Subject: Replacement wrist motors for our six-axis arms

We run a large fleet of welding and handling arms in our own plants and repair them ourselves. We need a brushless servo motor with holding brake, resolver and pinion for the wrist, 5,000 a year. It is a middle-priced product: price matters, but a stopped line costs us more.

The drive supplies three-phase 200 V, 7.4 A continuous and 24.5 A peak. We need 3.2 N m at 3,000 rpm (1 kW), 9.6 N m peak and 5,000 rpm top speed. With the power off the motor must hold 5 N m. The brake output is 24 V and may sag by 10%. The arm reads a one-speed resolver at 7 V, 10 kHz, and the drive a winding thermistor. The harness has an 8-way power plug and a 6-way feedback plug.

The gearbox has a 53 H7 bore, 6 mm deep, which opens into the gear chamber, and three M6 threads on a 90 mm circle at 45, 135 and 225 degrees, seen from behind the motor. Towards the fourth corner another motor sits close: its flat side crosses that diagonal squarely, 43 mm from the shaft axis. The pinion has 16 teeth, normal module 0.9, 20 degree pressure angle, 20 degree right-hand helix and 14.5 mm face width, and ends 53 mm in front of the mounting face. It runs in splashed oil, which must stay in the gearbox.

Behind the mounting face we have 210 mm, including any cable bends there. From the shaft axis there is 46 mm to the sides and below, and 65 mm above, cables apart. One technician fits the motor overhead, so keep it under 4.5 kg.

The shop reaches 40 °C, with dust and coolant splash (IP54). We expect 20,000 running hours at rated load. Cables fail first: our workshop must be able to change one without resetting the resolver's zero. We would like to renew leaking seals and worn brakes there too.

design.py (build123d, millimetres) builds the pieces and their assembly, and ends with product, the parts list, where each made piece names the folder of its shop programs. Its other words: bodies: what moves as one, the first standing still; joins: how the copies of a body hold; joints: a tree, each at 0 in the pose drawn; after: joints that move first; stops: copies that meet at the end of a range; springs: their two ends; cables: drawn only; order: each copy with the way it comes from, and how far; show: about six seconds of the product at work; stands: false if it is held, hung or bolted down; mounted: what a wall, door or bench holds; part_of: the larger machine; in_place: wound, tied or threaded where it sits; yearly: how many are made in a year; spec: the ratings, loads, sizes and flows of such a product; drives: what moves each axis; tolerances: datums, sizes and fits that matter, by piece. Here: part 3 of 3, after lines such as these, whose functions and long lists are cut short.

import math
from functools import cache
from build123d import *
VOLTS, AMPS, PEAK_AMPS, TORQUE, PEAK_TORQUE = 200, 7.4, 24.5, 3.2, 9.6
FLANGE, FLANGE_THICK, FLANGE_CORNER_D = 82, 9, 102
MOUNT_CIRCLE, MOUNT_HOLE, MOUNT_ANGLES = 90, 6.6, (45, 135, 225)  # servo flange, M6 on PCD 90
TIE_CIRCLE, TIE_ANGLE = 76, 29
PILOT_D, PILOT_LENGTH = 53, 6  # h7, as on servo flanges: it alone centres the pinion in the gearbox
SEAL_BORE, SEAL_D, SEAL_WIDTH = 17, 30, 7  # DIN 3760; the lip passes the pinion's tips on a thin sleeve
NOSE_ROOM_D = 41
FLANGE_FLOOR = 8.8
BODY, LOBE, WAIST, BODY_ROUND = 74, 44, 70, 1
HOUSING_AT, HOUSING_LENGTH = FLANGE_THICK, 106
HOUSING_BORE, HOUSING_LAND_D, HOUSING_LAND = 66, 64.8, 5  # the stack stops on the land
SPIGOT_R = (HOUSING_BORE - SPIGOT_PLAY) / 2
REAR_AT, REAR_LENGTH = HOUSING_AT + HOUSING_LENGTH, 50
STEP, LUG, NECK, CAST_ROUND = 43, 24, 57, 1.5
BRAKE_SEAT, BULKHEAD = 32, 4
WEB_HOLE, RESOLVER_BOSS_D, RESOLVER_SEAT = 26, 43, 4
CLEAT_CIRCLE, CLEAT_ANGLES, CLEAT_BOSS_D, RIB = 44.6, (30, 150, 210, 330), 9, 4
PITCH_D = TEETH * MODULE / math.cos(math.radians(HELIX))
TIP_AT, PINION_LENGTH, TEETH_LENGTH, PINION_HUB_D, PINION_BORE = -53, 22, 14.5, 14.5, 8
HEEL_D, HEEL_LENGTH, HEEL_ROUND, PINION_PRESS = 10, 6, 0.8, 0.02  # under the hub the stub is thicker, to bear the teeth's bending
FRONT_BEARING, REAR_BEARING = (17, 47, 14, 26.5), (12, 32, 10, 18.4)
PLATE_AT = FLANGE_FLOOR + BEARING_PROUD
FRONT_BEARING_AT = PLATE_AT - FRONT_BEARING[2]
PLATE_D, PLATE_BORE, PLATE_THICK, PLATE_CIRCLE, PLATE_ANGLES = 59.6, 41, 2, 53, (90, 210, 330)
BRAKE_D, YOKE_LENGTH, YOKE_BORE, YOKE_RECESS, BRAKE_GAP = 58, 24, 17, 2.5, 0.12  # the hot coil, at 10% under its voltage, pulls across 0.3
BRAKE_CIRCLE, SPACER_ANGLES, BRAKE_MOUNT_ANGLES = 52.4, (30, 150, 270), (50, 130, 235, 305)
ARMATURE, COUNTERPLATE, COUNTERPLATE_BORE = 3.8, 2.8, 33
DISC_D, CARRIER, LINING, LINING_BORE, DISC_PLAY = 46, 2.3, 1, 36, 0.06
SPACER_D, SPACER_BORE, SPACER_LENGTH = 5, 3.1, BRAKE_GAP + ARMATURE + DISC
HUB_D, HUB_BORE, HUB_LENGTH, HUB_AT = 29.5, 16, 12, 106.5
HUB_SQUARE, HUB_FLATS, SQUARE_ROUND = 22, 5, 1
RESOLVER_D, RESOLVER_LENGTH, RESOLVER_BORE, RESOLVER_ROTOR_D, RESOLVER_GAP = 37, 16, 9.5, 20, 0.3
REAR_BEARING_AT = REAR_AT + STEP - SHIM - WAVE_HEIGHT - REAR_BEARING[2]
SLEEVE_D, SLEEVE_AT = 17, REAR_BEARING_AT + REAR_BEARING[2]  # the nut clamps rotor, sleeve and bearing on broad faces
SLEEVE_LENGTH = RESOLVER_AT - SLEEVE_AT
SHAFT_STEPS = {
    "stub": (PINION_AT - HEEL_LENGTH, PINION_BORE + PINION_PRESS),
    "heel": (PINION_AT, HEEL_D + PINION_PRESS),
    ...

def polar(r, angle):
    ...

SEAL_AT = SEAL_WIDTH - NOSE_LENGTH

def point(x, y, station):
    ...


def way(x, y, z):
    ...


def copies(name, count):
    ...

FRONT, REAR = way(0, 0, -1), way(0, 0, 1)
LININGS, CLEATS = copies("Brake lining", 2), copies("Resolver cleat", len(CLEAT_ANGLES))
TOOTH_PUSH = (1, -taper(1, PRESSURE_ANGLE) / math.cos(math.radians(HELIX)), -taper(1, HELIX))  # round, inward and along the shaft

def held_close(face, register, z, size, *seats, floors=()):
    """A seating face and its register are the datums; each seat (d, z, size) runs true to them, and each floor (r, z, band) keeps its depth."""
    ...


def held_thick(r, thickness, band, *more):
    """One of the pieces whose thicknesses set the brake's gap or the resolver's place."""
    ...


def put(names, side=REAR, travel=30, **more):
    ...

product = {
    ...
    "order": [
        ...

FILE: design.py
        {"group": "rear end", "steps": [
            {"put": ["Rear housing-1"]},
            put("Shim-1", FRONT, 52),
            put("Wave washer-1", FRONT, 52),  # both stay in the seat's grease
            put("Joint O-ring-2", FRONT, 10),
            put(["Power grommet-1", "Feedback grommet-1"], travel=32),
        ]},
        {"put": ["Stator housing-1"]},
        put("Stator dowel-1", way(-1, 0, 0), 8),
        put("@stator", travel=105),
        put("@rotor", FRONT, 178),
        put(copies("Flange screw", 4), FRONT, 18),
        put("@brake", travel=76),  # shut, in the open and without force: it is turned until its disc slips onto the hub's flats
        put(["Rear bearing inner ring-1", "Rear bearing outer ring-1"], travel=40),  # pressed by its inner ring, with the shaft standing on the pinion's end
        put("Resolver sleeve-1", travel=30),
        put("Resolver key-1", way(1, 0, 0), 10),
        put("Lead guide-1", travel=50),  # over the leads, as they lie in the notch
        put("Lead socket-1", travel=12),
        put("@rear end", travel=76),  # all its fits slide, and the socket comes out through its window
        put(copies("Rear screw", 4), travel=60),
        put(copies("Brake screw", 4), travel=26),
        put("Resolver rotor-1", travel=24),
        put("Resolver nut-1", travel=8),  # 4 N m, against the brake
        put("Resolver stator-1", travel=24),  # turned to trim commutation before its cleats are tightened
        *[{"put": [name], "path": [[round(1.6 * v, 2) for v in way(*polar(1, a), 0)], [20 * v for v in REAR]]} for name, a in zip(CLEATS, CLEAT_ANGLES)],
        put(copies("Cleat screw", len(CLEATS)), travel=18),
        put("Gland plate-1", travel=20),
        put("Gland screw-1", travel=26),
        put(["Power ferrule-1", "Feedback ferrule-1"], travel=20),  # on their cables, which are drawn out through the grommets
        put("Earth lug-1", travel=20),
        put("Earth washer-1", travel=20),
        put("Earth screw-1", travel=26),
        put("Lead plug-1", travel=12),
        put("Resolver socket-1", travel=12),
        put("Resolver plug-1", way(0, 1, 0), 8),
        put("Cover gasket-1", travel=20),
        put("End cover-1", travel=20),
        put(copies("Cover screw", 4), travel=28),
        put("Face O-ring-1", FRONT, 60),
        put(["Power plug-1", "Feedback plug-1"], way(-1, 0, 0), 30),  # crimped last, since the cables pass the grommets bare
    ],
    "show": [
        {"move": {"brake": BRAKE_GAP}, "seconds": 0.3},
        {"move": {"shaft": 720}, "seconds": 2.5},
        {"move": {"shaft": 630}, "seconds": 0.8},
        {"move": {"shaft": 0}, "seconds": 2.2},
        {"move": {"brake": 0}, "seconds": 0.3},
    ],
    "tolerances": {
        "Front flange": held_close(
            [TIE_CIRCLE / 2, 0, 0], PILOT_D / 2, -PILOT_LENGTH / 2, "h7", (2 * SPIGOT_R, FLANGE_THICK + 1, "h7"), (FRONT_BEARING[1], 0, "H7"), (SEAL_D, SEAL_AT - 2, "H8"),
            floors=[(NOSE_ROOM_D / 2 + 1, FRONT_BEARING_AT, 0.03), (PLATE_D / 2, FLANGE_FLOOR, 0.03), (TIE_CIRCLE / 2, FLANGE_THICK, 0.03)],
        ),
        "Stator housing": held_close([BODY / 2 - 1, 0, 0], HOUSING_BORE / 2, 4, "H7", (HOUSING_BORE, HOUSING_LENGTH / 2, "H6"), floors=[(BODY / 2 - 1, HOUSING_LENGTH, 0.05)]),
        "Rear housing": held_close(
            [BODY / 2 - 1, 0, 0], SPIGOT_R, -1, "h7", (REAR_BEARING[1], STEP - 5, "H7"), (RESOLVER_D, REAR_LENGTH - 2, "H7"),
            floors=[(BRAKE_CIRCLE / 2, BRAKE_SEAT, 0.05), (WEB_HOLE / 2 + 1, STEP, 0.05), (WEB_HOLE / 2 + 1, REAR_LENGTH - RESOLVER_SEAT, 0.05)],
        ),
        "Shaft": {"datums": [[FRONT_BEARING[0] / 2 + 1, 0, PLATE_AT]], "features": [
            *[{"at": [-SHAFT_STEPS[name][1] / 2, 0, SHAFT_STEPS[name][0] - 3], "size": "js5"} for name in ("stub", "heel", "front seat", "core seat", "hub seat", "rear seat")],
            *[{"at": [-bore / 2 - 0.7, 0, z], "place": 0.05} for bore, z in ((HUB_BORE, HUB_AT), (REAR_BEARING[0], REAR_BEARING_AT))],
        ]},
        "Pinion": {"features": [{"at": [d / 2, 0, z], "size": "JS6"} for d, z in ((HEEL_D, HEEL_LENGTH / 2), (PINION_BORE, PINION_LENGTH - 5))]},
        "Brake spacer": held_thick(SPACER_D / 2 - 0.5, SPACER_LENGTH, 0.02),
        "Brake armature": held_thick(DISC_D / 2 - 3, ARMATURE, 0.01),
        "Friction disc": held_thick(DISC_D / 2 - 3, CARRIER, 0.01),
        "Brake yoke": held_thick(BRAKE_D / 2 - 2, YOKE_LENGTH, 0.05),
        "Brake hub": held_thick(-HUB_SQUARE / 2 + 1, HUB_LENGTH, 0.05, *[{"at": [*polar(HUB_SQUARE / 2, a), HUB_LENGTH - 2], "place": 0.02} for a in range(0, 360, 90)]),
        "Resolver sleeve": held_thick(SLEEVE_D / 2 - 1, SLEEVE_LENGTH, 0.03),
    },
    "spec": {
        "grams": 3900,
        "volts": VOLTS, "watts": 1000, "rpm": 5000,  # rated at 3,000 rpm, where the winding reaches about 125 C; 5,000 is the peak speed
        "mates": [["Front flange-1", f"PCD {MOUNT_CIRCLE}"]],
        "loads": [
            {"joint": "shaft", "newton_metres": PEAK_TORQUE},
            {"on": "Pinion-1", "newtons": round(2000 * PEAK_TORQUE / PITCH_D * math.hypot(*TOOTH_PUSH), -1), "way": way(*TOOTH_PUSH), "at": point(0, PITCH_D / 2, TIP_AT + TEETH_LENGTH / 2)},
        ],
    },
}
